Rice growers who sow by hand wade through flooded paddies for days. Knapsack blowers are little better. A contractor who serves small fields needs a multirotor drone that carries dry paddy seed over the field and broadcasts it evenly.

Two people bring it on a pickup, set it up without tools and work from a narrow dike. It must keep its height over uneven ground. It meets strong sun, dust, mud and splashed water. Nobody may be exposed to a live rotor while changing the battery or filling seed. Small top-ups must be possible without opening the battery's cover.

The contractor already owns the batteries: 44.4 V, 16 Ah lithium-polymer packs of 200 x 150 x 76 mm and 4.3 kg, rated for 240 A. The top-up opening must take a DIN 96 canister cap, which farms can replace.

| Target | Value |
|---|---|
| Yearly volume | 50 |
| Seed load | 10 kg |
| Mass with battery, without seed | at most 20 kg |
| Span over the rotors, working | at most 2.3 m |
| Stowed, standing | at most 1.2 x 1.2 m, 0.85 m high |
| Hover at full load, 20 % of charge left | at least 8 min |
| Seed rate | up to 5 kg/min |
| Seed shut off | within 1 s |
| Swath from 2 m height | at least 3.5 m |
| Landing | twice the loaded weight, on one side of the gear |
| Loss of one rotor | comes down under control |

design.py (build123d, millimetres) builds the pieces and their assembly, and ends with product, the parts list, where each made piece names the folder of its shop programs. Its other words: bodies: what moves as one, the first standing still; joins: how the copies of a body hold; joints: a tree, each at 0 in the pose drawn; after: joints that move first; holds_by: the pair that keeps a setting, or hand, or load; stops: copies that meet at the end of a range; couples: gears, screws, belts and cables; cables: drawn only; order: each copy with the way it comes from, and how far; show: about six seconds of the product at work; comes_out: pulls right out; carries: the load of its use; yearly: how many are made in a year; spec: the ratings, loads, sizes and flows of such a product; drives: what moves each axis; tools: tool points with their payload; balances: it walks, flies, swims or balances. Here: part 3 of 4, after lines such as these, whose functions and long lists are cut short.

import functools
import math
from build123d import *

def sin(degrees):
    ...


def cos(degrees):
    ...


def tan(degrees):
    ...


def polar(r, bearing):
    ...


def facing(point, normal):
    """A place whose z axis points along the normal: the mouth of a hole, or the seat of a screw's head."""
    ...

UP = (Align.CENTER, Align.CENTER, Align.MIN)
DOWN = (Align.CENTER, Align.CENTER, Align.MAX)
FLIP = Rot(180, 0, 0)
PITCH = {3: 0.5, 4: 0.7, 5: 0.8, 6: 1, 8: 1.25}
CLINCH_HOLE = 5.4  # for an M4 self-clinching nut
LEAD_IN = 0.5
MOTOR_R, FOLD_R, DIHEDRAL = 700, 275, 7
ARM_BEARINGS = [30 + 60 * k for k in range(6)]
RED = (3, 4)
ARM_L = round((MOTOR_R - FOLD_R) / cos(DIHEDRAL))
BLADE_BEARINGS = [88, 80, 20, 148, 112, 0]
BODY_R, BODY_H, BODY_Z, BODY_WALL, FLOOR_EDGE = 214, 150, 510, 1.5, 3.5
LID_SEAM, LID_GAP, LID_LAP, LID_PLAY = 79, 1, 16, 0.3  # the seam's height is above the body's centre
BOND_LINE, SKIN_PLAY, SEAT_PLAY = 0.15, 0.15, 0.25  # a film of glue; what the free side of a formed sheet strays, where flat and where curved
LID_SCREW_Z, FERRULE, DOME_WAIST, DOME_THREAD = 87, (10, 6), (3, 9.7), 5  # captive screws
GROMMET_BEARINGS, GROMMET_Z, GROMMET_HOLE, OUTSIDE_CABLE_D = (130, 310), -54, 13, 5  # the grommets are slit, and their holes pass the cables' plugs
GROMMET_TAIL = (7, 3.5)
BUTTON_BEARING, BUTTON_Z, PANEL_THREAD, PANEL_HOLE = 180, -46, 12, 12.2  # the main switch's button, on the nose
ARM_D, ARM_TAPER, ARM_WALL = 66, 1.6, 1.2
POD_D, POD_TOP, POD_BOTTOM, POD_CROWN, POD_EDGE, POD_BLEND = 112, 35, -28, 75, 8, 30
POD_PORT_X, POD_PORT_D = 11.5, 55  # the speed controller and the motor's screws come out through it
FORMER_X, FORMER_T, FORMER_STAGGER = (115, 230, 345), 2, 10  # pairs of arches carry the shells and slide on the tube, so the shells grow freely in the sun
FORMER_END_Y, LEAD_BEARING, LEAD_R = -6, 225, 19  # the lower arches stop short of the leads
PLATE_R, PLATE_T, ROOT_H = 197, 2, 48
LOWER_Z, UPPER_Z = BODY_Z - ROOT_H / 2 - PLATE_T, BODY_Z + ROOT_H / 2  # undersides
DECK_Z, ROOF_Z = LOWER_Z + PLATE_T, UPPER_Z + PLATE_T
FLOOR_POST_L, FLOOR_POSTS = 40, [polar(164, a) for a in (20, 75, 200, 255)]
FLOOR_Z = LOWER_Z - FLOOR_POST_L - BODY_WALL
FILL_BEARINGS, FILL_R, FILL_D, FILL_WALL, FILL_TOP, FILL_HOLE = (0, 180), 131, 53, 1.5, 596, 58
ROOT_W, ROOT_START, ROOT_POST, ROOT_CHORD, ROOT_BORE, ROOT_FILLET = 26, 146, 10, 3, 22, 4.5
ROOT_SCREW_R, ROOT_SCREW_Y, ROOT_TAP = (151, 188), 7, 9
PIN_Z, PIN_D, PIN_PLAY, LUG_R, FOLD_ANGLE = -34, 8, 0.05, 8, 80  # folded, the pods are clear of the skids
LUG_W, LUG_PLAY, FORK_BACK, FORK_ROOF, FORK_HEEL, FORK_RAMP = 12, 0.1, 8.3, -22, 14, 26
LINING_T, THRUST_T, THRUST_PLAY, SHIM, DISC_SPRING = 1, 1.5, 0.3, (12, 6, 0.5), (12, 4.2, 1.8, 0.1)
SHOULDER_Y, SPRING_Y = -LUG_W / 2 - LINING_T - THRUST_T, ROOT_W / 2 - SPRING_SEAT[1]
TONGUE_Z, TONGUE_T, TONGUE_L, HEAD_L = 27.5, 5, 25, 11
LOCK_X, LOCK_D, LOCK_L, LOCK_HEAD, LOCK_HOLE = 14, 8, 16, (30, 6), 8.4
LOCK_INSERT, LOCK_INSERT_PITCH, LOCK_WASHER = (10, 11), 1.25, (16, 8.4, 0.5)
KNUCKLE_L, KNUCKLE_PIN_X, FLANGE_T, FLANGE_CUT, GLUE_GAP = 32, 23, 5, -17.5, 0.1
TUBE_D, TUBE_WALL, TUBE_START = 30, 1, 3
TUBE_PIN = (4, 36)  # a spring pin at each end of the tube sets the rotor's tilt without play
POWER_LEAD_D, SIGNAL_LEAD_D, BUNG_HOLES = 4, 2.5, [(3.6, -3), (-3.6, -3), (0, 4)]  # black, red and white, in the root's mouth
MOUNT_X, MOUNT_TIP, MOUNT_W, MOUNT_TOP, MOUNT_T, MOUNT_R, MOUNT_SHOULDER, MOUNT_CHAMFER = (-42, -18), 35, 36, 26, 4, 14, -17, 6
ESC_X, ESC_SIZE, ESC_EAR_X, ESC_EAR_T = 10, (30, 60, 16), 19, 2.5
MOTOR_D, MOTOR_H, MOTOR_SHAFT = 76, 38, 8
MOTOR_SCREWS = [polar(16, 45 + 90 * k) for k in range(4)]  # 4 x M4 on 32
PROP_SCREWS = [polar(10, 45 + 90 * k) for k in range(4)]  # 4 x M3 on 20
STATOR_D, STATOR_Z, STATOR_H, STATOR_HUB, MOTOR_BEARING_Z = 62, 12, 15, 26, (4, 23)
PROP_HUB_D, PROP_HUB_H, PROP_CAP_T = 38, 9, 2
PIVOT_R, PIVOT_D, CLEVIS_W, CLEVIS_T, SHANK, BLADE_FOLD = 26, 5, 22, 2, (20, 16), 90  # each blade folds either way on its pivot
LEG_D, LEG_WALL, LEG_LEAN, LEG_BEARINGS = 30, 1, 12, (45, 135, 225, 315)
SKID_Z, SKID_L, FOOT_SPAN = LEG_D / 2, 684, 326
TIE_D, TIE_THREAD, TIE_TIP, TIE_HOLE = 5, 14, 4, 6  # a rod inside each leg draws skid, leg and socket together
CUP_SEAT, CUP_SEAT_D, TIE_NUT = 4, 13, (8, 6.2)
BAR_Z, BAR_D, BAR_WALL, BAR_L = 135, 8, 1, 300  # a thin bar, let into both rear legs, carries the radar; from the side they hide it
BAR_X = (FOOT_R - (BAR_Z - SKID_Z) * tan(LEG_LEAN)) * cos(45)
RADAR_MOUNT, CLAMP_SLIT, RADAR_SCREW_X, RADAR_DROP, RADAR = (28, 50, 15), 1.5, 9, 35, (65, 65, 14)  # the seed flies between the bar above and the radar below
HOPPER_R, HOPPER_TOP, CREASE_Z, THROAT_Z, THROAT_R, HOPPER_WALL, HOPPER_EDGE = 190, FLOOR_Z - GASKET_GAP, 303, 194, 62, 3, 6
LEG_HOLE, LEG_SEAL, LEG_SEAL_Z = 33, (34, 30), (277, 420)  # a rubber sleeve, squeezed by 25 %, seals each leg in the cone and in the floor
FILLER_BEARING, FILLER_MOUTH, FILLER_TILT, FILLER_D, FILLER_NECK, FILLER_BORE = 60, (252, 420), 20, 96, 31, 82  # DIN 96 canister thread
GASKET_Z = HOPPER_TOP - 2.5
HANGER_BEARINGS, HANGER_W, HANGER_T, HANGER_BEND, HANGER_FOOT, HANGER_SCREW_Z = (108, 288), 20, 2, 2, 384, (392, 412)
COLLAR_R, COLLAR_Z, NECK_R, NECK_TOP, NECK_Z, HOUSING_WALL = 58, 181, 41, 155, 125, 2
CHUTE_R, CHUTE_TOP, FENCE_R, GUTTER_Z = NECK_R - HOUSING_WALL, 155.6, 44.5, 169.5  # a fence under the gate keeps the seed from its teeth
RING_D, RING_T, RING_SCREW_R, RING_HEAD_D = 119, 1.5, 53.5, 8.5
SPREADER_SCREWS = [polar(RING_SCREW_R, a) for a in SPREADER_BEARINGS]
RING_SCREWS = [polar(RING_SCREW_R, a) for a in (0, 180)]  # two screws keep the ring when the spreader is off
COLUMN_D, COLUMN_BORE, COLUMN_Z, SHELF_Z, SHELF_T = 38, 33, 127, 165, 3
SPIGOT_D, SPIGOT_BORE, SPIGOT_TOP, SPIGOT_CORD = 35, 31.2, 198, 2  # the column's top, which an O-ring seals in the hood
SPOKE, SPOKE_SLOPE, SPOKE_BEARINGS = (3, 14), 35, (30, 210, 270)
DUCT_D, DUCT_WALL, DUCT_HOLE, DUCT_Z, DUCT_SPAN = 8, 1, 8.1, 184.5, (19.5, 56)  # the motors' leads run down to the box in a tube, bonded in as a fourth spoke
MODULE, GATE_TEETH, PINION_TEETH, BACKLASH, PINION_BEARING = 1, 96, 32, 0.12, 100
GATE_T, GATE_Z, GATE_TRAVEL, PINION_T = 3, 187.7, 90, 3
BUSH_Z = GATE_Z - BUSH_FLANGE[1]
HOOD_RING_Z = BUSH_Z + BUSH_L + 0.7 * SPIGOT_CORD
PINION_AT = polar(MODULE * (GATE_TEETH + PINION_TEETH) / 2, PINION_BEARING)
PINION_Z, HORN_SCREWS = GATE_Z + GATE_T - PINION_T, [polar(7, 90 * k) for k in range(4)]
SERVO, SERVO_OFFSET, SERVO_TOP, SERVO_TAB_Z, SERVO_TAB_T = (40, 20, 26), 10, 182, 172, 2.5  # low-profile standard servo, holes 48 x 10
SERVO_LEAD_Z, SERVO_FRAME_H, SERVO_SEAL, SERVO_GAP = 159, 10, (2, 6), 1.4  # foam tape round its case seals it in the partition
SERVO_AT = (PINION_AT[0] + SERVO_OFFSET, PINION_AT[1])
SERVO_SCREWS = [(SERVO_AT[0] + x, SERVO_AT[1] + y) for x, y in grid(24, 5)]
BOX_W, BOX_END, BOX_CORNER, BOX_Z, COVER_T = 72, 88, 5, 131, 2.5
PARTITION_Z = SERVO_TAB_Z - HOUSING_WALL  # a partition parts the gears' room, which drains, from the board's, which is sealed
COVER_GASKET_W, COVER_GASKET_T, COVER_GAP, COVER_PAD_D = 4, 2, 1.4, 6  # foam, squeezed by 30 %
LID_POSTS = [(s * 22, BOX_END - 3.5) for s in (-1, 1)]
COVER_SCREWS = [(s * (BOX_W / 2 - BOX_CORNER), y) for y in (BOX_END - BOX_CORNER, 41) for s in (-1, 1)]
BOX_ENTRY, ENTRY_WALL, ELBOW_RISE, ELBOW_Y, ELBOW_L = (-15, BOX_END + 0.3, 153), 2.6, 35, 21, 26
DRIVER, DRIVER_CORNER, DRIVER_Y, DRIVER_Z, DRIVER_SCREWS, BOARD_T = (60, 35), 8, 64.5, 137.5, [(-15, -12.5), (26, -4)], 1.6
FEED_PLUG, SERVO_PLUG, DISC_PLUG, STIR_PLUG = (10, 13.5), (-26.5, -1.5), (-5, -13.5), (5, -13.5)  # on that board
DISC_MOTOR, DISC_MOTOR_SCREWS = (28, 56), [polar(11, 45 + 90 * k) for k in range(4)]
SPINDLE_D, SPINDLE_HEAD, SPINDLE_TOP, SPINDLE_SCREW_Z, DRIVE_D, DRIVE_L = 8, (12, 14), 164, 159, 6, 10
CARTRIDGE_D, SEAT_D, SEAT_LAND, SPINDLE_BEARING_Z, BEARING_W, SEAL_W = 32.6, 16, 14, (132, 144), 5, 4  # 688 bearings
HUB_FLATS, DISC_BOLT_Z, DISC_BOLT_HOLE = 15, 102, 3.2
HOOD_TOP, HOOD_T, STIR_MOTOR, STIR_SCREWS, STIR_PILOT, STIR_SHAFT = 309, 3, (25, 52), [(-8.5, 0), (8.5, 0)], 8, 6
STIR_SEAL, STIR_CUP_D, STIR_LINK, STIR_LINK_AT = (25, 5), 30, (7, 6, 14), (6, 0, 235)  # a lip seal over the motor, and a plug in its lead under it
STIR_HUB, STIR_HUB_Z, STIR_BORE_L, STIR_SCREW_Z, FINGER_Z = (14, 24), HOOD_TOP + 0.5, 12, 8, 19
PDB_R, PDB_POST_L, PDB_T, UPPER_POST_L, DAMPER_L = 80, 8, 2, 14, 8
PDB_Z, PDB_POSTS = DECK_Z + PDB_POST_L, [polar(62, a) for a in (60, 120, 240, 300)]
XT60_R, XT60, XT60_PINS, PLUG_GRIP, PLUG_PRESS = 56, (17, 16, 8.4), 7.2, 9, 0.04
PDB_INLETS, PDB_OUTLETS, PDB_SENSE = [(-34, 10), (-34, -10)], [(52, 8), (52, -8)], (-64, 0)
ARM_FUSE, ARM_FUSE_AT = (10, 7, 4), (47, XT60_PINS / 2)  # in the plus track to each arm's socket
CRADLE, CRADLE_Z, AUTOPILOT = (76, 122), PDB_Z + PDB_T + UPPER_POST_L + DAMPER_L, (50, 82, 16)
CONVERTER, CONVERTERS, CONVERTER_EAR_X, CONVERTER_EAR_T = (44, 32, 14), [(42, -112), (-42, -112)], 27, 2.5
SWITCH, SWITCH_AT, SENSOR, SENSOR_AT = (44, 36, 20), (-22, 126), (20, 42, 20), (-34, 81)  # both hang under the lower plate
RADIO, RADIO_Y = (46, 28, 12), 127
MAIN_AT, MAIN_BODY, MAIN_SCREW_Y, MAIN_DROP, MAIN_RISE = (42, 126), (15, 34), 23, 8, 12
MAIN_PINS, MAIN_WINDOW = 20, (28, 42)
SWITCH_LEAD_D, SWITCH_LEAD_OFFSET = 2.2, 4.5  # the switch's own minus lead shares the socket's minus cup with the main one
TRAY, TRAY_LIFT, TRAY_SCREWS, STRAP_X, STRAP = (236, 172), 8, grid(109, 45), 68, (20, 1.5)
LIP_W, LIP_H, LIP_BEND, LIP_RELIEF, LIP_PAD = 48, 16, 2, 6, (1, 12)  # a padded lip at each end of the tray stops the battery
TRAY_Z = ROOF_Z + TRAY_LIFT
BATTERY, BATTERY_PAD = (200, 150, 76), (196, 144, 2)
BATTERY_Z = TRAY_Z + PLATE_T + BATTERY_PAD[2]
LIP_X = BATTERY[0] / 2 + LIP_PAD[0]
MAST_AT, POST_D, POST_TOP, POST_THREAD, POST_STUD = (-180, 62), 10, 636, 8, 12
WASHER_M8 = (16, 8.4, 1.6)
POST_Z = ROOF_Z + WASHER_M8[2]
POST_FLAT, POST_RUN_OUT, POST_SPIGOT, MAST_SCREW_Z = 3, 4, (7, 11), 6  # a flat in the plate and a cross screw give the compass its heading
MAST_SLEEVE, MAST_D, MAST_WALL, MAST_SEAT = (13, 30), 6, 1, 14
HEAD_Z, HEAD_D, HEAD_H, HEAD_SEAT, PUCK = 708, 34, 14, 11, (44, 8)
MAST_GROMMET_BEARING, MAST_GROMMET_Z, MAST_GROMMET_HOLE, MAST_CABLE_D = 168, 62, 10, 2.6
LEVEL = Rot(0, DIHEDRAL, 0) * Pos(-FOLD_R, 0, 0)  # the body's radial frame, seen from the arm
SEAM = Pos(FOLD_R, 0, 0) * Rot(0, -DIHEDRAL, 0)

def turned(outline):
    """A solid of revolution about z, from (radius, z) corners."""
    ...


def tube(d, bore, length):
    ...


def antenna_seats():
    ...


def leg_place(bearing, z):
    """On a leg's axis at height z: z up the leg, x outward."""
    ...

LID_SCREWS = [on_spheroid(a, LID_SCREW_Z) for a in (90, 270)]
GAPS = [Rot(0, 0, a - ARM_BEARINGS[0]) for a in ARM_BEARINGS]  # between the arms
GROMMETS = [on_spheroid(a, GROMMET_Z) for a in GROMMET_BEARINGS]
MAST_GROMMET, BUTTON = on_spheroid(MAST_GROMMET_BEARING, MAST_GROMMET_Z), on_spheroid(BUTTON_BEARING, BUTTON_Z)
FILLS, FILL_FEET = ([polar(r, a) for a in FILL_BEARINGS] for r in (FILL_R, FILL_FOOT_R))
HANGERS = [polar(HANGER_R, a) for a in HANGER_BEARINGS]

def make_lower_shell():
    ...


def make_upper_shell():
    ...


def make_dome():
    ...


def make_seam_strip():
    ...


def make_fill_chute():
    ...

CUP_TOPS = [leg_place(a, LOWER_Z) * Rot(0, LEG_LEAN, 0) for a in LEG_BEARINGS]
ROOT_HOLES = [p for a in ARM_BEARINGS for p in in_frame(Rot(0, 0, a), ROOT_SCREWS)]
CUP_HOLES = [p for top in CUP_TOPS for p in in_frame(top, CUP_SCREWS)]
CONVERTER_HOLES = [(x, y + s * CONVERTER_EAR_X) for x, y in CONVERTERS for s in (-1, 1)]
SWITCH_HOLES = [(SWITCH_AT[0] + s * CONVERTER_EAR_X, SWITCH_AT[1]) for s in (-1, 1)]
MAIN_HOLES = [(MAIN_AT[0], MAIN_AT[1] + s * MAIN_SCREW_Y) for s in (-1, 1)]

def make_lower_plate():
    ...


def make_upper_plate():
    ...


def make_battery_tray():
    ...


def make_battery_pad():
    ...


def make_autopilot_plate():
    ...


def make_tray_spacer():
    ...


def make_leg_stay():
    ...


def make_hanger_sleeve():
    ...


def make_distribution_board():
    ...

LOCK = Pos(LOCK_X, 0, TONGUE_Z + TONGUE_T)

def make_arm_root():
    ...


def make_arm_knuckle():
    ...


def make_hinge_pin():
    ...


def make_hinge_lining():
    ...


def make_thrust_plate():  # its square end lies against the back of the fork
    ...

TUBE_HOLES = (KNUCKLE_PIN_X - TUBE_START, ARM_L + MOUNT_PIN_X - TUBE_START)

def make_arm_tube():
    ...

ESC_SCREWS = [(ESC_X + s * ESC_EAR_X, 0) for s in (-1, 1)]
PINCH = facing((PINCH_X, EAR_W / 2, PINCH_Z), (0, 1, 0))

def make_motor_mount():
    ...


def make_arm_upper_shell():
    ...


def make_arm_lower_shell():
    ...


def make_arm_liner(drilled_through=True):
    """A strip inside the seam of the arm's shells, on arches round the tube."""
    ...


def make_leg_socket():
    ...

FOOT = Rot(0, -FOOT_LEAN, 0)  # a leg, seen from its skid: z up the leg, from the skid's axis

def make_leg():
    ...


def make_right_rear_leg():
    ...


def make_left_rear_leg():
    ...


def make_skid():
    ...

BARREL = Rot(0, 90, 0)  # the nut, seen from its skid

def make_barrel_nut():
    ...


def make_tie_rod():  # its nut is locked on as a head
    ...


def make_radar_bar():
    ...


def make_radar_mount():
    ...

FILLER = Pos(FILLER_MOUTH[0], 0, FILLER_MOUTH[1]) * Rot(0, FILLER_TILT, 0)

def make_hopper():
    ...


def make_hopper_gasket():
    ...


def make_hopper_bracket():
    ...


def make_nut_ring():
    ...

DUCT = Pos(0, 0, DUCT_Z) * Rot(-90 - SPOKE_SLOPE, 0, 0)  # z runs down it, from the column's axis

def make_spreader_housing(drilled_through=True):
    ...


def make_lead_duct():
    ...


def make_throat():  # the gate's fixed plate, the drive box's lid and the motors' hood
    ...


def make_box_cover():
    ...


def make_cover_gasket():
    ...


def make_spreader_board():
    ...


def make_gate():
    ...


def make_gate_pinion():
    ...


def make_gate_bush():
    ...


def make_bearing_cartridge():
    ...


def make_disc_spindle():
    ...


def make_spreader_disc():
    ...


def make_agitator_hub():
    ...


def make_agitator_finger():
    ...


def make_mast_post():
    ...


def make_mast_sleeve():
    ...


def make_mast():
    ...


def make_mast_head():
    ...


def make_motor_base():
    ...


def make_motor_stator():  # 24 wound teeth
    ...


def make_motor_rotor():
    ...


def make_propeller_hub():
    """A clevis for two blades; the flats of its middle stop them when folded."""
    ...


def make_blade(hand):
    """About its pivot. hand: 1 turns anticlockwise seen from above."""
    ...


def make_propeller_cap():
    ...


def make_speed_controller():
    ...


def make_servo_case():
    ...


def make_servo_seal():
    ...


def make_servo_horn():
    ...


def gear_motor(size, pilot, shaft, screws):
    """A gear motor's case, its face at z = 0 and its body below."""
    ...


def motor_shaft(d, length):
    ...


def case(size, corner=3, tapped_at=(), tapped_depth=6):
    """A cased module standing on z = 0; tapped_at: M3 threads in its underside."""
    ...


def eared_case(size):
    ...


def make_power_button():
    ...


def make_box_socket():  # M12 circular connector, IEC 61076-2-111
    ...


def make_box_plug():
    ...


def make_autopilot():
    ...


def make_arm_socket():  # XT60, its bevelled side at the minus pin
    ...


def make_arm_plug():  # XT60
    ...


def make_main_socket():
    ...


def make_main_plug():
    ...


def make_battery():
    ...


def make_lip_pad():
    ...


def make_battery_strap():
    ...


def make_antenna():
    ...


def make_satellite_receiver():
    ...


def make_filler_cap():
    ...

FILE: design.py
def make_grommet(hole_d, cable_d):
    hole, bore, wall = hole_d / 2, cable_d / 2, BODY_WALL
    return turned([(bore, 2), (hole + 1, 2), (hole + 2, 0), (hole, 0), (hole, -wall), (hole + 0.8, -wall), (hole - 0.5, -wall - 2),
                   (GROMMET_TAIL[0] / 2, -wall - 2), (GROMMET_TAIL[0] / 2, -wall - 2 - GROMMET_TAIL[1]), (bore, -wall - 2 - GROMMET_TAIL[1])])


def make_lead_bung():
    r = ROOT_BORE / 2
    with BuildPart() as bung:
        add(turned([(0, -ROOT_POST), (r - LEAD_IN, -ROOT_POST), (r + 0.2, -ROOT_POST + 2), (r + 0.2, 0), (r + 1.5, 0), (r + 1.5, 2), (0, 2)]))
        for at, d in zip(BUNG_HOLES, (POWER_LEAD_D, POWER_LEAD_D, SIGNAL_LEAD_D)):
            with Locations(at):
                Hole(d / 2)
    return bung.part


def make_chute_plug():
    r = FILL_D / 2 - FILL_WALL
    with BuildPart() as plug:
        add(turned([(0, -10), (r - 1, -10), (r + 0.2, -6), (r + 0.2, 0), (r + 2, 0), (r + 2, 1.5), (r - 1.2, 1.5), (r - 2, -8.5), (0, -8.5)]))
        with Locations((0, 0, -8.5)):
            Box(2, 20, 16, align=UP)
    return plug.part


def make_pod_plug():
    hole, wall = POD_PORT_D / 2, ARM_WALL
    return turned([(0, 1.5), (hole + 2, 1.5), (hole + 3, 0), (hole, 0), (hole, -wall), (hole + 0.8, -wall), (hole - 0.5, -wall - 2), (hole - 2.5, -wall - 2), (hole - 2.5, 0), (0, 0)])


def make_cable_tie():  # squeezes a grommet's tail on the cable, and so takes a pull
    with BuildPart() as tie:
        Cylinder(GROMMET_TAIL[0] / 2 + 1, 2.5, align=DOWN)
        Box(GROMMET_TAIL[0] / 2 + 4, 4, 2.5, align=(Align.MIN, Align.CENTER, Align.MAX))
        Hole(GROMMET_TAIL[0] / 2)
    return tie.part


# ---------------------------------------------------------------- bought: standard parts

HEADS = {"cap": {3: (5.5, 3), 4: (7, 4)}, "button": {3: (5.7, 1.65), 4: (7.6, 2.2)}, "sunk": {3: (6.72, 1.86), 4: (8.96, 2.48)}, "pan": {2.9: (5.5, 2.4)}}
KEYS = {"cap": {3: 2.5, 4: 3}, "button": {3: 2, 4: 2.5}, "sunk": {3: 2, 4: 2.5}, "pan": {2.9: 2}}


@functools.cache
def screw(kind, m, length):
    (d, h), r = HEADS[kind][m], m / 2
    head = {"cap": [(r, 0), (d / 2, 0), (d / 2, h), (0, h)], "sunk": [(r, -h), (d / 2, 0), (0, 0)],
            "button": [(r, 0), (d / 2, 0), (d / 2, 0.25 * h), (0.4 * d, 0.7 * h), (0.27 * d, h), (0, h)], "pan": [(r, 0), (d / 2, 0), (d / 2, 0.6 * h), (0.33 * d, h), (0, h)]}[kind]
    with BuildPart() as piece:
        add(turned([(0, -length), (r, -length), *head]))
        with BuildSketch(Plane.XY.offset(head[-1][1])):
            RegularPolygon(KEYS[kind][m] / 2, 6, major_radius=False)
        extrude(amount=-0.55 * h, mode=Mode.SUBTRACT)
    return piece.part


def set_screw(m, length):
    with BuildPart() as piece:
        add(turned([(0, -length), (m / 2 - 0.35, -length), (m / 2, 0.35 - length), (m / 2, 0), (0, 0)]))
        with BuildSketch():
            RegularPolygon(m / 4, 6, major_radius=False)
        extrude(amount=-1.2, mode=Mode.SUBTRACT)
    return piece.part


def thumb_screw(m, length, head, waist=None):
    """waist: the diameter and length of a captive screw's plain shank."""
    d, h = head
    shank = [(m / 2, -waist[1]), (waist[0] / 2, -waist[1]), (waist[0] / 2, 0)] if waist else [(m / 2, 0)]
    return turned([(0, -length), (m / 2, -length), *shank, (d / 2 - 0.6, 0), (d / 2, 0.6), (d / 2, h - 0.6), (d / 2 - 0.6, h), (0, h)])


def ferrule():
    (d, h), lip = FERRULE, DOME_WAIST[0] / 2 + 0.05
    return turned([(2.3, 0), (d / 2 + 2, 0), (d / 2 + 2, 0.8), (d / 2, 0.8), (d / 2, h), (lip, h), (lip, h - 1), (2.3, h - 1)])


def disc_springs():
    """A nest of them, as fitted."""
    outside, bore, thick, cone = DISC_SPRING
    return turned([(outside / 2, 0), (outside / 2, thick), (bore / 2, thick + cone), (bore / 2, cone)])


def o_ring(bore, cord):
    with BuildPart() as ring:
        Torus((bore + cord) / 2, cord / 2)
    return ring.part


def hexagon(m, across, height, collar=0, stud=0):
    """A nut or a standoff; a lock nut has a round collar, a male standoff a stud."""
    with BuildPart() as piece:
        with BuildSketch():
            RegularPolygon(across / 2, 6, major_radius=False)
        extrude(amount=height - collar)
        if collar:
            Cylinder(0.46 * across, height, align=UP)
        Cylinder(m / 2, height - 2 * bool(stud), align=UP, mode=Mode.SUBTRACT)
        if stud:
            with Locations((0, 0, height)):
                Cylinder(m / 2, stud, align=UP)
    return piece.part


def clinch_nut():
    return turned([(2, -0.9), (CLINCH_HOLE / 2, -0.9), (CLINCH_HOLE / 2, 0), (3.95, 0), (3.95, 2), (2, 2)])


def nut_plate():
    return turned([(2, 0), (7, 0), (7, 1), (3.5, 1), (3.5, 5), (2, 5)])


def circlip(groove, outside, thickness, gap):
    with BuildPart() as clip:
        add(tube(outside, groove, thickness))
        Box(outside, gap, thickness, align=(Align.MIN, Align.CENTER, Align.MIN), mode=Mode.SUBTRACT)
    return clip.part


def spring_pin(d, length):
    return turned([(d / 4, -length / 2), (d / 2 - 0.3, -length / 2), (d / 2, 0.6 - length / 2), (d / 2, length / 2 - 0.6), (d / 2 - 0.3, length / 2), (d / 4, length / 2)])


def damper():
    return turned([(0, -5), (1.5, -5), (1.5, 0), (4, 0), (3.3, DAMPER_L / 2), (4, DAMPER_L), (1.5, DAMPER_L), (1.5, DAMPER_L - 4.5), (0, DAMPER_L - 4.5)])


def skid_plug():
    r = LEG_D / 2 - LEG_WALL
    ribs = [corner for z in (-2, -5, -8) for corner in ((r - 0.5, z), (r + 0.4, z - 0.2), (r - 0.5, z - 2))]
    return turned([(0, 3), (r, 3), (LEG_D / 2, 1.5), (LEG_D / 2, 0), (r - 0.5, 0), *ribs, (r - 0.5, -12), (r - 2.5, -12), (r - 2.5, 0), (0, 0)])


def lip_seal(shaft_d, seat_d, w):
    shaft, seat = shaft_d / 2, seat_d / 2
    return turned([(shaft, 0), (seat, 0), (seat, w), (seat - 1.2, w), (seat - 1.2, 1.2), (shaft + 1, 1.2), (shaft + 1, w - 1), (shaft, w - 1)])


# ---------------------------------------------------------------- places

BODY = Pos(0, 0, BODY_Z)
RADIALS = [Rot(0, 0, a) for a in ARM_BEARINGS]
ARMS = [BODY * radial * SEAM for radial in RADIALS]
PODS = [arm * Pos(ARM_L, 0, 0) for arm in ARMS]
MOTORS = [pod * Pos(0, 0, MOUNT_TOP) for pod in PODS]
ROTORS = [motor * Rot(0, 0, blade - a) for motor, blade, a in zip(MOTORS, BLADE_BEARINGS, ARM_BEARINGS)]
PROPS = [rotor * Pos(0, 0, MOTOR_H) for rotor in ROTORS]
PIVOTS = [[prop * Rot(0, 0, a) * Pos(PIVOT_R, 0, 0) for a in (0, 180)] for prop in PROPS]
LEG_AXES = [Plane(leg_place(a, SKID_Z)) for a in LEG_BEARINGS]


def branch(origin, x, up):
    """A place with its x axis along x, and the direction up in its x-z plane."""
    return Plane(origin, x_dir=x, z_dir=up - up.project_to_line(Vector(x))).location


FEET = [branch(axis.origin, (math.copysign(1, axis.origin.X), 0, 0), axis.z_dir) for axis in LEG_AXES]
LEGS = [foot * FOOT for foot in FEET]
SKIDS = [Pos(-FOOT_SPAN / 2, 0, 0) * FEET[k] for k in (0, 3)]
BAR = Plane((BAR_X, BAR_X, BAR_Z), x_dir=(LEG_AXES[0].z_dir.X, 0, LEG_AXES[0].z_dir.Z), z_dir=(0, -1, 0)).location
RADAR_TOP = BAR_Z - RADAR_MOUNT[2] / 2 - RADAR_DROP
HOPPER = Rot(0, 0, FILLER_BEARING)
PINION = Pos(*PINION_AT) * Rot(0, 0, 180 + 180 / PINION_TEETH + PINION_BEARING * (1 + GATE_TEETH / PINION_TEETH))
DISC_DRIVE = Pos(0, 0, SHELF_Z + SHELF_T) * FLIP
STIR_DRIVE = Pos(0, 0, HOOD_TOP - HOOD_T)
SOCKETS = [radial * Pos(XT60_R, 0, PDB_Z + PDB_T) for radial in RADIALS]


def across(place, width):
    """The seats of a cross bolt's head and of its nut, on either side of a place along its y axis."""
    return place * facing((0, width / 2, 0), (0, 1, 0)), place * facing((0, -width / 2, 0), (0, -1, 0))


WALL_BOLTS = [across(Rot(0, 0, a - 90) * Pos(0, HOPPER_R + (HANGER_T - HOPPER_WALL) / 2, z), HANGER_T + HOPPER_WALL) for a in HANGER_BEARINGS for z in HANGER_SCREW_Z]
DISC_BOLT = across(Pos(0, 0, DISC_BOLT_Z), HUB_FLATS)
BOX_SOCKET = Plane(BOX_ENTRY, x_dir=(-cos(ELBOW_RISE), 0, sin(ELBOW_RISE)), z_dir=(0, 1, 0)).location
BUNG = LEVEL * Plane((ROOT_START, 0, 0), x_dir=(0, -1, 0), z_dir=(-1, 0, 0)).location
CHUTES = [Rot(0, 0, a) * Pos(FILL_R, 0, 0) for a in FILL_BEARINGS]
MAST_SCREW = facing((MAST_AT[0] - MAST_SLEEVE[0] / 2, MAST_AT[1], POST_TOP + MAST_SCREW_Z), (-1, 0, 0))

def on_pins(*ys):
    """Places along each fold's pin, z across the arm."""
    return [arm * Plane((0, y, PIN_Z), x_dir=(1, 0, 0), z_dir=(0, 1, 0)).location for arm in ARMS for y in ys]


def on(z, points, turn=Location()):
    return [Pos(x, y, z) * turn for x, y in points]


def copies(piece, places):
    return [place * piece for place in places]


if __name__ == "__main__":
    arm_upper, arm_lower = make_arm_upper_shell(), make_arm_lower_shell()
    white, red = [arm for k, arm in enumerate(ARMS, 1) if k not in RED], [ARMS[k - 1] for k in RED]
    lock_nut, clinch, panel_nut, tapping = hexagon(4, 7, 5, 1.8), clinch_nut(), hexagon(PANEL_THREAD, 14, 2.5), screw("pan", 2.9, 9.5)
    spring_y, hub = SPRING_Y + SHIM[2], make_propeller_hub()
    radar_screws = [(-RADAR_SCREW_X, 0), (RADAR_SCREW_X, 0)]
    radar_at = [(BAR_X + x, y) for x, y in radar_screws]
    assembly = Compound(children=[
        Pos(0, 0, LOWER_Z) * make_lower_plate(),  # Lower plate-1
        Pos(0, 0, UPPER_Z) * make_upper_plate(),  # Upper plate-1
        *copies(make_arm_root(), ARMS),  # Arm root
        *copies(screw("cap", 4, 10), on(LOWER_Z, ROOT_HOLES, FLIP) + on(ROOF_Z, ROOT_HOLES)),  # Root screw
        *copies(hexagon(4, 7, FLOOR_POST_L), on(LOWER_Z - FLOOR_POST_L, FLOOR_POSTS)),  # Floor post
        *copies(screw("button", 4, 12), on(DECK_Z, FLOOR_POSTS) + on(FLOOR_Z, FLOOR_POSTS, FLIP)),  # Floor screw
        BODY * make_lower_shell(),  # Lower shell-1
        *copies(make_seam_strip(), [BODY * gap for gap in GAPS]),  # Seam strip
        BODY * make_upper_shell(),  # Upper shell-1
        BODY * make_dome(),  # Dome-1
        *copies(ferrule(), [BODY * seat for seat in LID_SCREWS]),  # Dome ferrule
        *copies(thumb_screw(4, DOME_WAIST[1] + DOME_THREAD, (16, 3.5), DOME_WAIST), [BODY * seat * Pos(0, 0, FERRULE[1]) for seat in LID_SCREWS]),  # Dome screw
        *copies(nut_plate(), [BODY * seat * Pos(0, 0, -2 * BODY_WALL - LID_PLAY - SKIN_PLAY) * FLIP for seat in LID_SCREWS]),  # Dome nut
        *copies(make_grommet(GROMMET_HOLE, OUTSIDE_CABLE_D), [BODY * seat for seat in GROMMETS]),  # Shell grommet
        BODY * MAST_GROMMET * make_grommet(MAST_GROMMET_HOLE, MAST_CABLE_D),  # Mast grommet-1
        *copies(make_cable_tie(), [BODY * seat * Pos(0, 0, -BODY_WALL - 2) for seat in (*GROMMETS, MAST_GROMMET)]),  # Cable tie
        *copies(make_antenna(), [BODY * seat * Pos(0, 0, SEAT_PLAY) for seat in antenna_seats()]),  # Antenna
        *copies(hexagon(6, 10, 3), [BODY * seat * Pos(0, 0, -BODY_WALL - 0.3) * FLIP for seat in antenna_seats()]),  # Antenna nut
        BODY * BUTTON * Pos(0, 0, SEAT_PLAY) * make_power_button(),  # Power button-1
        *copies(panel_nut, [BODY * BUTTON * Pos(0, 0, -BODY_WALL - 0.3) * FLIP, BOX_SOCKET]),  # Panel nut
        *copies(make_fill_chute(), CHUTES),  # Fill chute
        *copies(make_chute_plug(), on(FILL_TOP, FILLS)),  # Chute plug

        *copies(make_arm_knuckle(), ARMS),  # Arm knuckle
        *copies(make_hinge_pin(), on_pins(SHOULDER_Y)),  # Hinge pin
        *copies(make_thrust_plate(), on_pins(SHOULDER_Y)),  # Thrust plate
        *copies(make_hinge_lining(), on_pins(-LUG_W / 2 - LINING_T, LUG_W / 2)),  # Hinge lining
        *copies(tube(*SHIM), on_pins(SPRING_Y)),  # Hinge washer
        *copies(disc_springs(), on_pins(spring_y)),  # Hinge spring
        *copies(screw("button", 4, 12), on_pins(spring_y + sum(DISC_SPRING[2:]))),  # Hinge screw
        *copies(make_lead_bung(), [arm * BUNG for arm in ARMS]),  # Lead bung
        *copies(tube(LOCK_INSERT[0], LOCK_D, LOCK_INSERT[1]), [arm * Pos(LOCK_X, 0, TONGUE_Z - LUG_PLAY - LOCK_INSERT[1]) for arm in ARMS]),  # Lock insert
        *copies(tube(*LOCK_WASHER), [arm * LOCK for arm in ARMS]),  # Lock washer
        *copies(thumb_screw(LOCK_D, LOCK_L, LOCK_HEAD), [arm * LOCK * Pos(0, 0, LOCK_WASHER[2]) for arm in ARMS]),  # Lock screw
        *copies(make_arm_tube(), [arm * Pos(TUBE_START, 0, 0) for arm in ARMS]),  # Arm tube
        *copies(make_motor_mount(), PODS),  # Motor mount
        *copies(spring_pin(*TUBE_PIN), [arm * facing((TUBE_START + x, 0, 0), (0, 1, 0)) for arm in ARMS for x in TUBE_HOLES]),  # Tube pin
        *copies(screw("cap", 4, 18), [pod * PINCH for pod in PODS]),  # Pinch screw
        *copies(make_arm_liner(), ARMS),  # Arm liner
        *copies(arm_upper, white),  # White arm upper shell
        *copies(arm_lower, white),  # White arm lower shell
        *copies(arm_upper, red),  # Red arm upper shell
        *copies(arm_lower, red),  # Red arm lower shell
        *copies(make_pod_plug(), [pod * Pos(POD_PORT_X, 0, POD_BOTTOM) * FLIP for pod in PODS]),  # Pod plug
        *copies(make_speed_controller(), [pod * Pos(ESC_X, 0, MOUNT_TOP - MOUNT_T) for pod in PODS]),  # Speed controller
        *copies(screw("cap", 3, 6), [pod * seat for pod in PODS for seat in on(MOUNT_TOP - MOUNT_T - ESC_EAR_T, ESC_SCREWS, FLIP)]),  # Controller screw
        *copies(make_motor_base(), MOTORS),  # Motor base
        *copies(make_motor_stator(), MOTORS),  # Motor stator
        *copies(make_motor_rotor(), ROTORS),  # Motor rotor
        *copies(tube(19, 12, 6), [motor * Pos(0, 0, z) for motor in MOTORS for z in MOTOR_BEARING_Z]),  # Motor bearing outer ring
        *copies(tube(11.5, MOTOR_SHAFT, 6), [motor * Pos(0, 0, z) for motor in MOTORS for z in MOTOR_BEARING_Z]),  # Motor bearing inner ring
        *copies(circlip(MOTOR_SHAFT - 0.4, 10.8, 0.8, 1.2), [rotor * Pos(0, 0, MOTOR_BEARING_Z[0] - 0.8) for rotor in ROTORS]),  # Motor circlip
        *copies(screw("sunk", 4, 10), [pod * seat for pod in PODS for seat in on(MOUNT_TOP - MOUNT_T, MOTOR_SCREWS, FLIP)]),  # Motor screw
        *copies(hub, PROPS[1::2]),  # Anticlockwise propeller
        *copies(make_blade(1), [pivot for pair in PIVOTS[1::2] for pivot in pair]),  # Anticlockwise blade
        *copies(hub, PROPS[0::2]),  # Clockwise propeller
        *copies(make_blade(-1), [pivot for pair in PIVOTS[0::2] for pivot in pair]),  # Clockwise blade
        *copies(make_propeller_cap(), [prop * Pos(0, 0, PROP_HUB_H) for prop in PROPS]),  # Propeller cap
        *copies(screw("button", 3, 16), [prop * seat for prop in PROPS for seat in on(PROP_HUB_H + PROP_CAP_T, PROP_SCREWS)]),  # Propeller screw

        *copies(make_leg_socket(), [leg_place(a, LOWER_Z) for a in LEG_BEARINGS]),  # Leg socket
        *copies(make_leg_stay(), [top * Pos(0, 0, PLATE_T) for top in CUP_TOPS]),  # Leg stay
        *copies(screw("cap", 4, 60), on(ROOF_Z, CUP_HOLES)),  # Socket screw
        *copies(make_leg(), LEGS[1:3]),  # Leg
        LEGS[0] * make_right_rear_leg(),  # Right rear leg-1
        LEGS[3] * make_left_rear_leg(),  # Left rear leg-1
        *copies(tube(LEG_SEAL[0], LEG_D, LEG_SEAL[1]), [leg_place(a, z) for z in LEG_SEAL_Z for a in LEG_BEARINGS]),  # Leg seal
        *copies(make_tie_rod(), [leg * Pos(0, 0, TIE_TIP) for leg in LEGS]),  # Tie rod
        *copies(hexagon(TIE_D, *TIE_NUT, 1.5), [leg_place(a, LOWER_Z) * Pos(0, 0, -CUP_SEAT) for a in LEG_BEARINGS]),  # Tie nut
        *copies(make_barrel_nut(), [foot * BARREL for foot in FEET]),  # Barrel nut
        *copies(make_skid(), SKIDS),  # Skid
        *copies(skid_plug(), [skid * facing((s * SKID_L / 2, 0, 0), (s, 0, 0)) for skid in SKIDS for s in (1, -1)]),  # Skid plug
        BAR * make_radar_bar(),  # Radar bar-1
        Pos(BAR_X, 0, BAR_Z) * make_radar_mount(),  # Radar mount-1
        *copies(tube(6, 3.2, RADAR_DROP), on(RADAR_TOP, radar_at)),  # Radar spacer
        *copies(screw("cap", 3, 55), on(BAR_Z + RADAR_MOUNT[2] / 2, radar_at)),  # Radar screw
        Pos(BAR_X, 0, RADAR_TOP) * FLIP * case(RADAR, 14, radar_screws, 7),  # Radar altimeter-1

        HOPPER * make_hopper(),  # Hopper-1
        HOPPER * FILLER * make_filler_cap(),  # Filler cap-1
        Pos(0, 0, GASKET_Z) * make_hopper_gasket(),  # Hopper gasket-1
        *copies(make_hopper_bracket(), [Rot(0, 0, a) for a in HANGER_BEARINGS]),  # Hopper bracket
        *copies(screw("button", 4, 12), [head for head, _ in WALL_BOLTS]),  # Bracket screw
        *copies(tube(9, 4.3, 0.8), [nut * Pos(0, 0, 0.05) for _, nut in WALL_BOLTS]),  # Bracket washer
        *copies(lock_nut, [nut * Pos(0, 0, 0.85) for _, nut in WALL_BOLTS]),  # Bracket nut
        *copies(clinch, on(HOPPER_TOP, HANGERS, FLIP)),  # Hanger nut
        *copies(make_hanger_sleeve(), on(HOPPER_TOP + HANGER_T, HANGERS)),  # Hanger sleeve
        *copies(screw("cap", 4, 55), on(DECK_Z, HANGERS)),  # Hanger screw
        Pos(0, 0, THROAT_Z + HOPPER_WALL) * make_nut_ring(),  # Nut ring-1
        *copies(clinch, on(THROAT_Z + HOPPER_WALL + RING_T, SPREADER_SCREWS + RING_SCREWS)),  # Ring nut
        *copies(screw("button", 4, 8), on(THROAT_Z, RING_SCREWS, FLIP)),  # Ring screw
        *copies(screw("cap", 4, 20), on(COLLAR_Z, SPREADER_SCREWS, FLIP)),  # Spreader screw
        Location() * make_spreader_housing(),  # Spreader housing-1
        DUCT * make_lead_duct(),  # Lead duct-1
        Location() * make_throat(),  # Throat-1
        *copies(tapping, on(THROAT_Z, LID_POSTS)),  # Throat screw
        Pos(0, 0, HOOD_RING_Z) * o_ring(SPIGOT_D, SPIGOT_CORD),  # Hood ring-1
        Pos(0, 0, BUSH_Z) * make_gate_bush(),  # Gate bush-1
        Pos(0, 0, GATE_Z) * make_gate(),  # Gate-1
        Pos(*SERVO_AT) * make_servo_case(),  # Servo case-1
        Pos(*SERVO_AT, SERVO_TAB_Z - (SERVO_FRAME_H + SERVO_SEAL[1]) / 2) * make_servo_seal(),  # Servo seal-1
        PINION * make_servo_horn(),  # Servo horn-1
        PINION * Pos(0, 0, PINION_Z) * make_gate_pinion(),  # Gate pinion-1
        *copies(screw("sunk", 3, 6), [PINION * seat for seat in on(PINION_Z + PINION_T, HORN_SCREWS)]),  # Pinion screw
        *copies(tapping, on(SERVO_TAB_Z + SERVO_TAB_T, SERVO_SCREWS)),  # Servo screw
        Location() * make_box_cover(),  # Box cover-1
        Pos(0, 0, BOX_Z - (COVER_GAP + COVER_GASKET_T) / 2) * make_cover_gasket(),  # Cover gasket-1
        *copies(tapping, on(BOX_Z - COVER_GAP - COVER_T, COVER_SCREWS, FLIP)),  # Cover screw
        Pos(0, DRIVER_Y, DRIVER_Z) * make_spreader_board(),  # Spreader board-1
        *copies(tapping, [Pos(0, DRIVER_Y, 0) * seat for seat in on(DRIVER_Z + BOARD_T, DRIVER_SCREWS)]),  # Board screw
        BOX_SOCKET * make_box_socket(),  # Box socket-1
        BOX_SOCKET * make_box_plug(),  # Box plug-1
        DISC_DRIVE * gear_motor(DISC_MOTOR, SEAT_D, DRIVE_D, DISC_MOTOR_SCREWS),  # Disc motor-1
        DISC_DRIVE * motor_shaft(DRIVE_D, SHELF_Z + SHELF_T - SPINDLE_TOP + DRIVE_L),  # Disc motor shaft-1
        Location() * make_disc_spindle(),  # Disc spindle-1
        facing((DRIVE_D / 2 + 3.5, 0, SPINDLE_SCREW_Z), (1, 0, 0)) * set_screw(3, 4),  # Spindle set screw-1
        Location() * make_bearing_cartridge(),  # Bearing cartridge-1
        *copies(tube(SEAT_D, 11.05, BEARING_W), [Pos(0, 0, z) for z in SPINDLE_BEARING_Z]),  # Spindle bearing outer ring
        *copies(tube(10.6, SPINDLE_D, BEARING_W), [Pos(0, 0, z) for z in SPINDLE_BEARING_Z]),  # Spindle bearing inner ring
        Pos(0, 0, COLUMN_Z + LEAD_IN) * lip_seal(SPINDLE_D, SEAT_D, SEAL_W),  # Lip seal-1
        *copies(screw("cap", 3, 45), on(COLUMN_Z, DISC_MOTOR_SCREWS, FLIP)),  # Cartridge screw
        Location() * make_spreader_disc(),  # Spreader disc-1
        DISC_BOLT[0] * screw("cap", 3, 20),  # Disc bolt-1
        DISC_BOLT[1] * hexagon(3, 5.5, 4, 1.6),  # Disc nut-1
        STIR_DRIVE * gear_motor(STIR_MOTOR, STIR_PILOT, STIR_SHAFT, STIR_SCREWS),  # Agitator motor-1
        STIR_DRIVE * motor_shaft(STIR_SHAFT, STIR_HUB_Z + STIR_BORE_L - 0.5 - HOOD_TOP + HOOD_T),  # Agitator motor shaft-1
        *copies(screw("sunk", 3, 8), on(HOOD_TOP, STIR_SCREWS)),  # Hood screw
        Pos(0, 0, HOOD_TOP) * lip_seal(STIR_HUB[0], *STIR_SEAL),  # Agitator seal-1
        Pos(*STIR_LINK_AT) * case(STIR_LINK, 1),  # Agitator connector-1
        Pos(0, 0, STIR_HUB_Z) * make_agitator_hub(),  # Agitator hub-1
        facing((STIR_SHAFT / 2 + 3.5, 0, STIR_HUB_Z + STIR_SCREW_Z), (1, 0, 0)) * set_screw(3, 4),  # Agitator set screw-1
        *copies(make_agitator_finger(), [Pos(0, 0, STIR_HUB_Z + FINGER_Z) * Rot(0, 0, a) for a in (90, 270)]),  # Agitator finger

        *copies(hexagon(3, 5.5, PDB_POST_L, stud=6), on(DECK_Z, PDB_POSTS)),  # Board post
        *copies(screw("cap", 3, 6), on(LOWER_Z, PDB_POSTS, FLIP)),  # Deck screw
        Pos(0, 0, PDB_Z) * make_distribution_board(),  # Distribution board-1
        *copies(make_arm_socket(), SOCKETS),  # Arm socket
        *copies(case(ARM_FUSE, 1), [radial * Pos(*ARM_FUSE_AT, PDB_Z + PDB_T) for radial in RADIALS]),  # Arm fuse
        *copies(make_arm_plug(), [socket * Pos(XT60[0], 0, XT60[2] / 2) for socket in SOCKETS]),  # Arm plug
        *copies(hexagon(3, 5.5, UPPER_POST_L), on(PDB_Z + PDB_T, PDB_POSTS)),  # Autopilot post
        *copies(damper(), on(CRADLE_Z - DAMPER_L, PDB_POSTS)),  # Damper
        Pos(0, 0, CRADLE_Z) * make_autopilot_plate(),  # Autopilot plate-1
        *copies(screw("button", 3, 6), on(CRADLE_Z + PLATE_T, PDB_POSTS)),  # Damper screw
        Pos(0, 0, CRADLE_Z + PLATE_T) * make_autopilot(),  # Flight controller-1
        Pos(*CONVERTERS[0], DECK_Z) * Rot(0, 0, 90) * eared_case(CONVERTER),  # Payload converter-1
        Pos(*CONVERTERS[1], DECK_Z) * Rot(0, 0, 90) * eared_case(CONVERTER),  # Avionics converter-1
        *copies(clinch, on(LOWER_Z, CONVERTER_HOLES, FLIP)),  # Converter nut
        *copies(screw("button", 4, 8), on(DECK_Z + CONVERTER_EAR_T, CONVERTER_HOLES)),  # Converter screw
        Pos(*SWITCH_AT, LOWER_Z) * FLIP * eared_case(SWITCH),  # Main switch-1
        *copies(clinch, on(DECK_Z, SWITCH_HOLES)),  # Switch nut
        *copies(screw("button", 4, 8), on(LOWER_Z - CONVERTER_EAR_T, SWITCH_HOLES, FLIP)),  # Switch screw
        Pos(*SENSOR_AT, LOWER_Z) * FLIP * case(SENSOR),  # Current sensor-1
        Pos(0, RADIO_Y, ROOF_Z) * case(RADIO),  # Control receiver-1
        Pos(0, -RADIO_Y, ROOF_Z) * case(RADIO),  # Telemetry radio-1
        Pos(*MAIN_AT, ROOF_Z) * make_main_socket(),  # Main socket-1
        Pos(*MAIN_AT, ROOF_Z + MAIN_RISE) * make_main_plug(),  # Main plug-1
        *copies(clinch, on(UPPER_Z, TRAY_SCREWS + MAIN_HOLES, FLIP)),  # Plate nut
        *copies(screw("button", 4, 8), on(ROOF_Z + 3, MAIN_HOLES)),  # Main socket screw
        *copies(make_tray_spacer(), on(ROOF_Z, TRAY_SCREWS)),  # Tray spacer
        Pos(0, 0, TRAY_Z) * make_battery_tray(),  # Battery tray-1
        *copies(screw("button", 4, 16), on(TRAY_Z + PLATE_T, TRAY_SCREWS)),  # Tray screw
        Pos(0, 0, TRAY_Z + PLATE_T) * make_battery_pad(),  # Battery pad-1
        *copies(make_lip_pad(), [Rot(0, 0, a) * Pos(LIP_X, 0, TRAY_Z + LIP_H) for a in (0, 180)]),  # Lip pad
        Pos(0, 0, BATTERY_Z) * make_battery(),  # Battery-1
        *copies(make_battery_strap(), on(TRAY_Z, [(-STRAP_X, 0), (STRAP_X, 0)])),  # Battery strap
        Pos(*MAST_AT, POST_Z) * make_mast_post(),  # Mast post-1
        *copies(tube(*WASHER_M8), [Pos(*MAST_AT, z) for z in (ROOF_Z, UPPER_Z - WASHER_M8[2])]),  # Mast washer
        Pos(*MAST_AT, UPPER_Z - WASHER_M8[2]) * FLIP * hexagon(POST_THREAD, 13, 4),  # Mast nut-1
        Pos(*MAST_AT, POST_TOP) * make_mast_sleeve(),  # Mast sleeve-1
        MAST_SCREW * screw("button", 3, 8),  # Mast screw-1
        Pos(*MAST_AT, POST_TOP + MAST_SEAT) * make_mast(),  # Mast-1
        Pos(*MAST_AT, HEAD_Z) * make_mast_head(),  # Mast head-1
        Pos(*MAST_AT, HEAD_Z + HEAD_H) * make_satellite_receiver(),  # Satellite receiver-1
    ])


# ---------------------------------------------------------------- the product

SIX = range(1, 7)
WHITE, RED_PLASTIC, BLACK, ANODISED, PAINTED = "white plastic", "#c4161c plastic", "black plastic", "black anodised", "white paint"
AL, AL_STRONG, STAINLESS, POM, NYLON = "aluminium 6061-T6", "aluminium 7075-T6", "stainless steel 304", "acetal (POM)", "PA6-GF30"


def made(folder, material, finish, **more):
    return {"folder": folder, "material": material, "finish": finish, **more}


def bought(name, finish, material, grams, *threads, **more):
    return {"bought": name, "finish": finish, "material": material, "grams": grams, **({"threads": list(threads)} if threads else {}), **more}


def standard(name):
    return {"bought": name, "finish": "stainless steel"}


def thread(m, z0, z1, at=(0, 0), male=False, pitch=None):
    return {"male": male, "d": m, "pitch": pitch or PITCH[m], "from": [*at, z0], "to": [*at, z1]}


def n(name, *numbers):
    return [f"{name}-{k}" for k in numbers]


def first(name, count):
    return n(name, *range(1, count + 1))


def share(name, k, each):
    """The copies of a piece that belong to arm k."""
    return n(name, *range(each * (k - 1) + 1, each * k + 1))


def shell_of(k, half):
    colour, arms = ("Red", RED) if k in RED else ("White", [i for i in SIX if i not in RED])
    return f"{colour} arm {half} shell-{arms.index(k) + 1}"


def leg_of(k):
    return ("Right rear leg-1", "Leg-1", "Leg-2", "Left rear leg-1")[k - 1]


def propeller_of(k):
    return f"{'Clockwise' if k % 2 else 'Anticlockwise'} propeller-{(k + 1) // 2}"


def blades_of(k):
    return share(f"{'Clockwise' if k % 2 else 'Anticlockwise'} blade", (k + 1) // 2, 2)


def blade_joints(k):
    return [f"blade {i}" for i in (2 * k - 1, 2 * k)]


def motor_fixed(k):
    return [f"Motor base-{k}", f"Motor stator-{k}", *share("Motor bearing outer ring", k, 2)]


def motor_moving(k):
    return [f"Motor rotor-{k}", f"Motor circlip-{k}", *share("Motor bearing inner ring", k, 2)]


def at(place, *point):
    return [round(v, 3) for v in (place * Pos(*point)).position]


def way(place, *direction):
    return [round(v, 5) for v in (place * Pos(*direction)).position - place.position]


def put(names, place=Location(), toward=(0, 0, 1), travel=60, **more):
    return {"put": [names] if isinstance(names, str) else names, "from": way(place, *toward), "travel": travel, **more}


def lead(d, colour, *stops):
    """A cable through (body, place, x, y, z) stops; each corner is rounded to over three diameters."""
    bodies, points = [stop[0] for stop in stops], [Vector(at(*stop[1:])) for stop in stops]
    runs = [(b - a).normalized() for a, b in zip(points, points[1:])]
    through = [(bodies[0], points[0], runs[0])]
    for body, corner, before, after in zip(bodies[1:], points[1:], runs, runs[1:]):
        cut = 3.3 * d * tan(before.get_angle(after) / 2)
        through += [(body, corner - before * cut, before), (body, corner + after * cut, after)] if cut > 0.3 else [(body, corner, after)]
    through.append((bodies[-1], points[-1], runs[-1]))
    return {"d": d, "finish": f"{colour} rubber", "through": [[body, [round(v, 2) for v in point], [round(v, 4) for v in run]] for body, point, run in through]}


def fixed(d, colour, *points, place=Location()):
    return lead(d, colour, *(("frame", place, *p) for p in points))


def arm_leads(k):
    """Sleeved leads. The bung grips them; they leave the root by its window, pass beside the fold's pin and under its stop faces, and lie 20 slack round the tube."""
    radial, arm, pod, body, leads = RADIALS[k - 1], ARMS[k - 1], PODS[k - 1], f"arm {k}", []
    plug_r, plug_z, pilot, esc_z = XT60_R + XT60[0] + PLUG_GRIP, PDB_Z + PDB_T + XT60[2] / 2, CRADLE_Z + 8, MOUNT_TOP - MOUNT_T - ESC_SIZE[2]
    esc_x, edge = ESC_X - ESC_SIZE[0] / 2, min(AUTOPILOT[0] / 2 / max(abs(cos(ARM_BEARINGS[k - 1])), 0.01), AUTOPILOT[1] / 2)
    power, signal = (plug_r, plug_z, POWER_LEAD_D), (edge, pilot, SIGNAL_LEAD_D)
    cores = [("black", power, (-19.9, -21), -0.1), ("red", power, (-15.6, -23.3), 1), ("white", signal, (-15.2, -19.6), -1)]
    for (colour, (start, height, d), (fold_y, fold_z), lane), (x, z) in zip(cores, BUNG_HOLES):
        inside = [(start, -x, height), (100, -x, height), (ROOT_START - 18, -x, BODY_Z + z), (ROOT_SCREW_R[1] + 12, -x, BODY_Z + z), (FOLD_R - 32, fold_y - 0.5, BODY_Z + fold_z + 9)]
        notch = polar(LEAD_R, LEAD_BEARING + 12.5 * lane)
        along = [(14, fold_y, fold_z), (KNUCKLE_L + 6, fold_y + 1, fold_z + 0.5), (72, *polar(23, 160 + 12 * lane)), (FORMER_X[0] - 10, *notch), (FORMER_X[-1] + 14, *notch)]
        end = [(MOUNT_X[0] - 3, -21.5, -7 - 4 * lane), (esc_x - 14, -21.5, esc_z + 8 - 4.5 * lane), (esc_x, -21.5, esc_z + 8 - 4.5 * lane)]
        leads.append(lead(d, colour, *(("frame", radial, *p) for p in inside), ("frame", arm, -12, fold_y, fold_z), *((body, arm, *p) for p in along), *((body, pod, *p) for p in end)))
    for colour, y in (("blue", 20.5), ("yellow", 24.5), ("orange", 28.5)):
        leads.append(lead(4, colour, (body, pod, esc_x, y, esc_z + 4), (body, pod, esc_x - 13.5, y, esc_z + 4), (body, pod, esc_x - 13.5, y, MOUNT_TOP)))
    return leads

def main_leads():
    """From the battery through the plug, the switch and the sensor to the underside of the distribution board; the button's cable and the switch's minus lead."""
    (x, y), (sx, sy), (switch_x, switch_y), button = MAIN_AT, SENSOR_AT, SWITCH_AT, BODY * BUTTON
    plus, minus, top, under, run = y + MAIN_PINS / 2, y - MAIN_PINS / 2, ROOF_Z + MAIN_RISE + 18, ROOF_Z - MAIN_DROP, LOWER_Z - 12
    beside = minus + SWITCH_LEAD_OFFSET
    leads = [fixed(6.5, colour, (x + dx, BATTERY[1] / 2, top + rise), (x, pin, top + rise), (x, pin, top)) for colour, dx, pin, rise in (("red", 6, plus, 33), ("black", -6, minus, 24))]
    return [*leads, fixed(6.5, "red", (x, plus, under), (x, plus, run), (switch_x + SWITCH[0] / 2, plus, run)),
            fixed(6.5, "red", (sx, switch_y - SWITCH[1] / 2, run), (sx, sy + SENSOR[1] / 2, run)),
            fixed(6.5, "red", (sx, sy - SENSOR[1] / 2, run), (*PDB_INLETS[0], run), (*PDB_INLETS[0], PDB_Z)),
            fixed(6.5, "black", (x, minus, under), (x, minus, run - 4), (*PDB_INLETS[1], run - 4), (*PDB_INLETS[1], PDB_Z)),
            fixed(3, "black", *(at(button, 0, 0, z) for z in (-18, -29)), (-162, 46, run), (-60, 56, run), (-60, plus, run), (switch_x - SWITCH[0] / 2, plus, run)),
            fixed(SWITCH_LEAD_D, "black", (x, beside, under), (x, beside, run), (switch_x + SWITCH[0] / 2, beside, run))]


def body_leads():
    board, pilot, deck, radio = PDB_Z + PDB_T, CRADLE_Z + 8, DECK_Z + 8, ROOF_Z + 4
    side, end, leads = AUTOPILOT[0] / 2, AUTOPILOT[1] / 2, []
    for (x, y), (cx, cy), route in zip(PDB_OUTLETS, CONVERTERS, ([(64, -4, 23), (64, -52, 15)], [(44, -62, 14), (-18, -66, 14)])):
        face, s = cy + CONVERTER[0] / 2, math.copysign(1, cx)
        leads += [fixed(2.2, colour, (x + 2.5 * i, y, board), (x + 2.5 * i, y, board + 23), *((rx + 1.5 * i, ry - 1.5 * i, board + rz) for rx, ry, rz in route),
                        (cx + 9 * s * i, face + 10, deck), (cx + 9 * s * i, face, deck)) for colour, i in (("red", -1), ("black", 1))]
        leads.append(fixed(3, "red", (cx - 10 * s, face - 8, DECK_Z + CONVERTER[2]), (cx - 10 * s, face - 8, pilot), (19 * s, -end - 14, pilot), (19 * s, -end, pilot)))
    (mx, my), gland, sensed = MAST_AT, BODY * MAST_GROMMET, (-86, 8)
    mast = [(mx, my - PUCK[0] / 2 + 2.5, HEAD_Z + HEAD_H), (mx, my - PUCK[0] / 2 + 2.5, HEAD_Z + 4), (mx, my - 5, HEAD_Z - 16), (mx, my - 8.5, POST_TOP + 32), (mx, my - 8.5, POST_TOP - 26)]
    leads += [fixed(2.5, "grey", (*PDB_SENSE, board), (*PDB_SENSE, pilot), (-side, 0, pilot)),
              fixed(2.5, "grey", (SENSOR_AT[0] - SENSOR[0] / 2, SENSOR_AT[1] - 14, LOWER_Z - 6), (*sensed, LOWER_Z - 6), (*sensed, pilot), (-side, 4, pilot)),
              fixed(MAST_CABLE_D, "black", *mast, at(gland, 0, 0, 15), at(gland, 0, 0, -16), (-156, 35, radio), (-118, 34, radio), (-68, 20, radio), (-44, 9, pilot), (-side, 9, pilot))]
    for s, seat in zip((1, -1), antenna_seats()):
        outer = RADIO_Y + RADIO[1] / 2
        leads += [*(fixed(1.3, colour, (x, s * end, pilot), (x, s * 56, pilot), (x, s * 70, radio), (x, s * (RADIO_Y - RADIO[1] / 2), radio)) for colour, x in (("black", 8), ("red", 10), ("white", 12))),
                  fixed(2, "black", (17, s * outer, radio), (17, s * 165, radio), (60, s * 168, radio), (52, s * 182, BODY_Z), *(at(BODY * seat, 0, 0, z) for z in (-18, -6.75)))]
    return leads


def payload_leads():
    """The two cables that loop down the hopper, and the leads inside the spreader."""
    pilot, board = CRADLE_Z + 8, Pos(0, DRIVER_Y, DRIVER_Z + BOARD_T)
    loop = [(150, -150, 420), (158, -131, 366), (149, -141, 326), (120, -156, 288), (107, -139, 252)]

    def outside(turn, seat):
        inside = [(AUTOPILOT[0] / 2, -32, pilot), (42, -32, pilot), (*polar(95, 300), pilot), (*polar(150, 299), DECK_Z + 22), (*polar(170, 301), LOWER_Z - 4)]
        return [*(at(turn, *p) for p in inside), *(at(BODY * seat, 0, 0, z) for z in (-20, 14)), *(at(turn, *p) for p in loop)]

    leads = [fixed(OUTSIDE_CABLE_D, "black", *outside(Location(), GROMMETS[1]), (121, -146, 165), (128, -128, 112), (BAR_X, -62, RADAR_TOP - 7), (BAR_X, -RADAR[1] / 2, RADAR_TOP - 7)),
             fixed(OUTSIDE_CABLE_D, "black", *outside(Rot(0, 0, 180), GROMMETS[0]), (-88, 114, 208), *(at(BOX_SOCKET, x, 0, ELBOW_Y) for x in (ELBOW_L + 20, ELBOW_L)))]
    (x, y, z), over = BOX_ENTRY, PARTITION_Z - 4
    for k, colour in enumerate(("black", "red", "green", "white")):
        cup, pin = (x, y - 10 + 1.7 * k), at(board, FEED_PLUG[0] + 3 * (k - 1.5), FEED_PLUG[1], 8.5)
        leads.append(fixed(1.6, colour, (*cup, z + PANEL_THREAD / 2), (*cup, over), (pin[0], cup[1], over), pin))
    for colour, dy in (("black", -2), ("red", 0), ("orange", 2)):
        leads.append(fixed(1.3, colour, *((x, SERVO_AT[1] + dy, SERVO_LEAD_Z) for x in (SERVO_AT[0] - SERVO[0] / 2, SERVO_PLUG[0])), at(board, SERVO_PLUG[0], SERVO_PLUG[1] + dy, 2)))
    beside, shelf, (link_x, _, link_z) = DISC_MOTOR[0] / 2 + 0.75, SHELF_Z + SHELF_T, STIR_LINK_AT
    disc_end, stir_end = shelf + DISC_MOTOR[1], HOOD_TOP - HOOD_T - STIR_MOTOR[1]
    duct = [(beside, disc_end + 5.5), *((y, DUCT_Z - y * tan(SPOKE_SLOPE)) for y in (beside, FENCE_R + 2.5))]
    for colour, dx, pin in (("red", 0.7, -1.25), ("black", 2.1, 1.25)):
        leads.append(fixed(1.3, colour, (link_x + pin, 0, stir_end), (link_x + pin, 0, link_z + STIR_LINK[2])))
        for s, (px, py), (x, y, z) in ((-1, DISC_PLUG, (-dx, 4, disc_end)), (1, STIR_PLUG, (link_x + pin, 0, link_z))):
            leads.append(fixed(1.3, colour, (x, y, z), (x, y, disc_end + 5.5), *((s * dx, *p) for p in duct), *(at(board, px + s * pin, py, h) for h in (9, 2))))
    return leads


def arm_steps(k):
    arm, radial, out, side, under = ARMS[k - 1], RADIALS[k - 1], (1, 0, 0), (0, 1, 0), (0, 0, -1)
    lower, upper = ([f"Motor bearing {ring} ring-{i}" for ring in ("outer", "inner")] for i in (2 * k - 1, 2 * k))
    motor = [put(f"Motor base-{k}", arm), put(f"Motor stator-{k}", arm), put(upper, arm), put(f"Motor rotor-{k}", arm), put(lower, arm, under), put(f"Motor circlip-{k}", arm, under, 10)]
    head = [put(f"Motor mount-{k}", arm), {"group": f"outrunner {k}", "steps": motor}, put(f"@outrunner {k}", arm), put(share("Motor screw", k, 4), arm, under)]
    pins = share("Tube pin", k, 2)
    steps = [put(f"Arm knuckle-{k}", arm), put(f"Lock insert-{k}", arm, travel=15), put(f"Arm tube-{k}", arm, out), put(pins[0], arm, side, 40),
             put(f"Arm liner-{k}", arm, out, 410), {"group": f"motor {k}", "steps": head}, {"put": [f"@motor {k}"], "path": [way(arm, 25, 0, 0), way(arm, 0, 0, 60)]},
             put(pins[1], arm, side, 80), put(f"Pinch screw-{k}", arm, side), put(f"Speed controller-{k}", arm, under), put(share("Controller screw", k, 2), arm, under),
             put(shell_of(k, "lower"), arm, under), put(f"Pod plug-{k}", arm, under), put(shell_of(k, "upper"), arm, travel=90)]
    return [{"group": f"arm {k}", "steps": steps}, *(put(name, arm, out, 25) for name in (f"Thrust plate-{k}", *share("Hinge lining", k, 2))), put(f"@arm {k}", arm, out),
            put(f"Hinge pin-{k}", arm, (0, -1, 0), 45), *(put(f"Hinge {part}-{k}", arm, side, 25) for part in ("washer", "spring", "screw")),
            *(put(f"Lock {part}-{k}", arm, travel=25) for part in ("washer", "screw")),
            *({"put": [f"{part}-{k}"], "path": [way(radial, move, 0, 0), [0, 0, 150]]} for part, move in (("Lead bung", -54), ("Arm plug", 14)))]


def bolted(head, nut, seats):
    return [put(head, seats[0], travel=45), put(nut, seats[1], travel=12)]
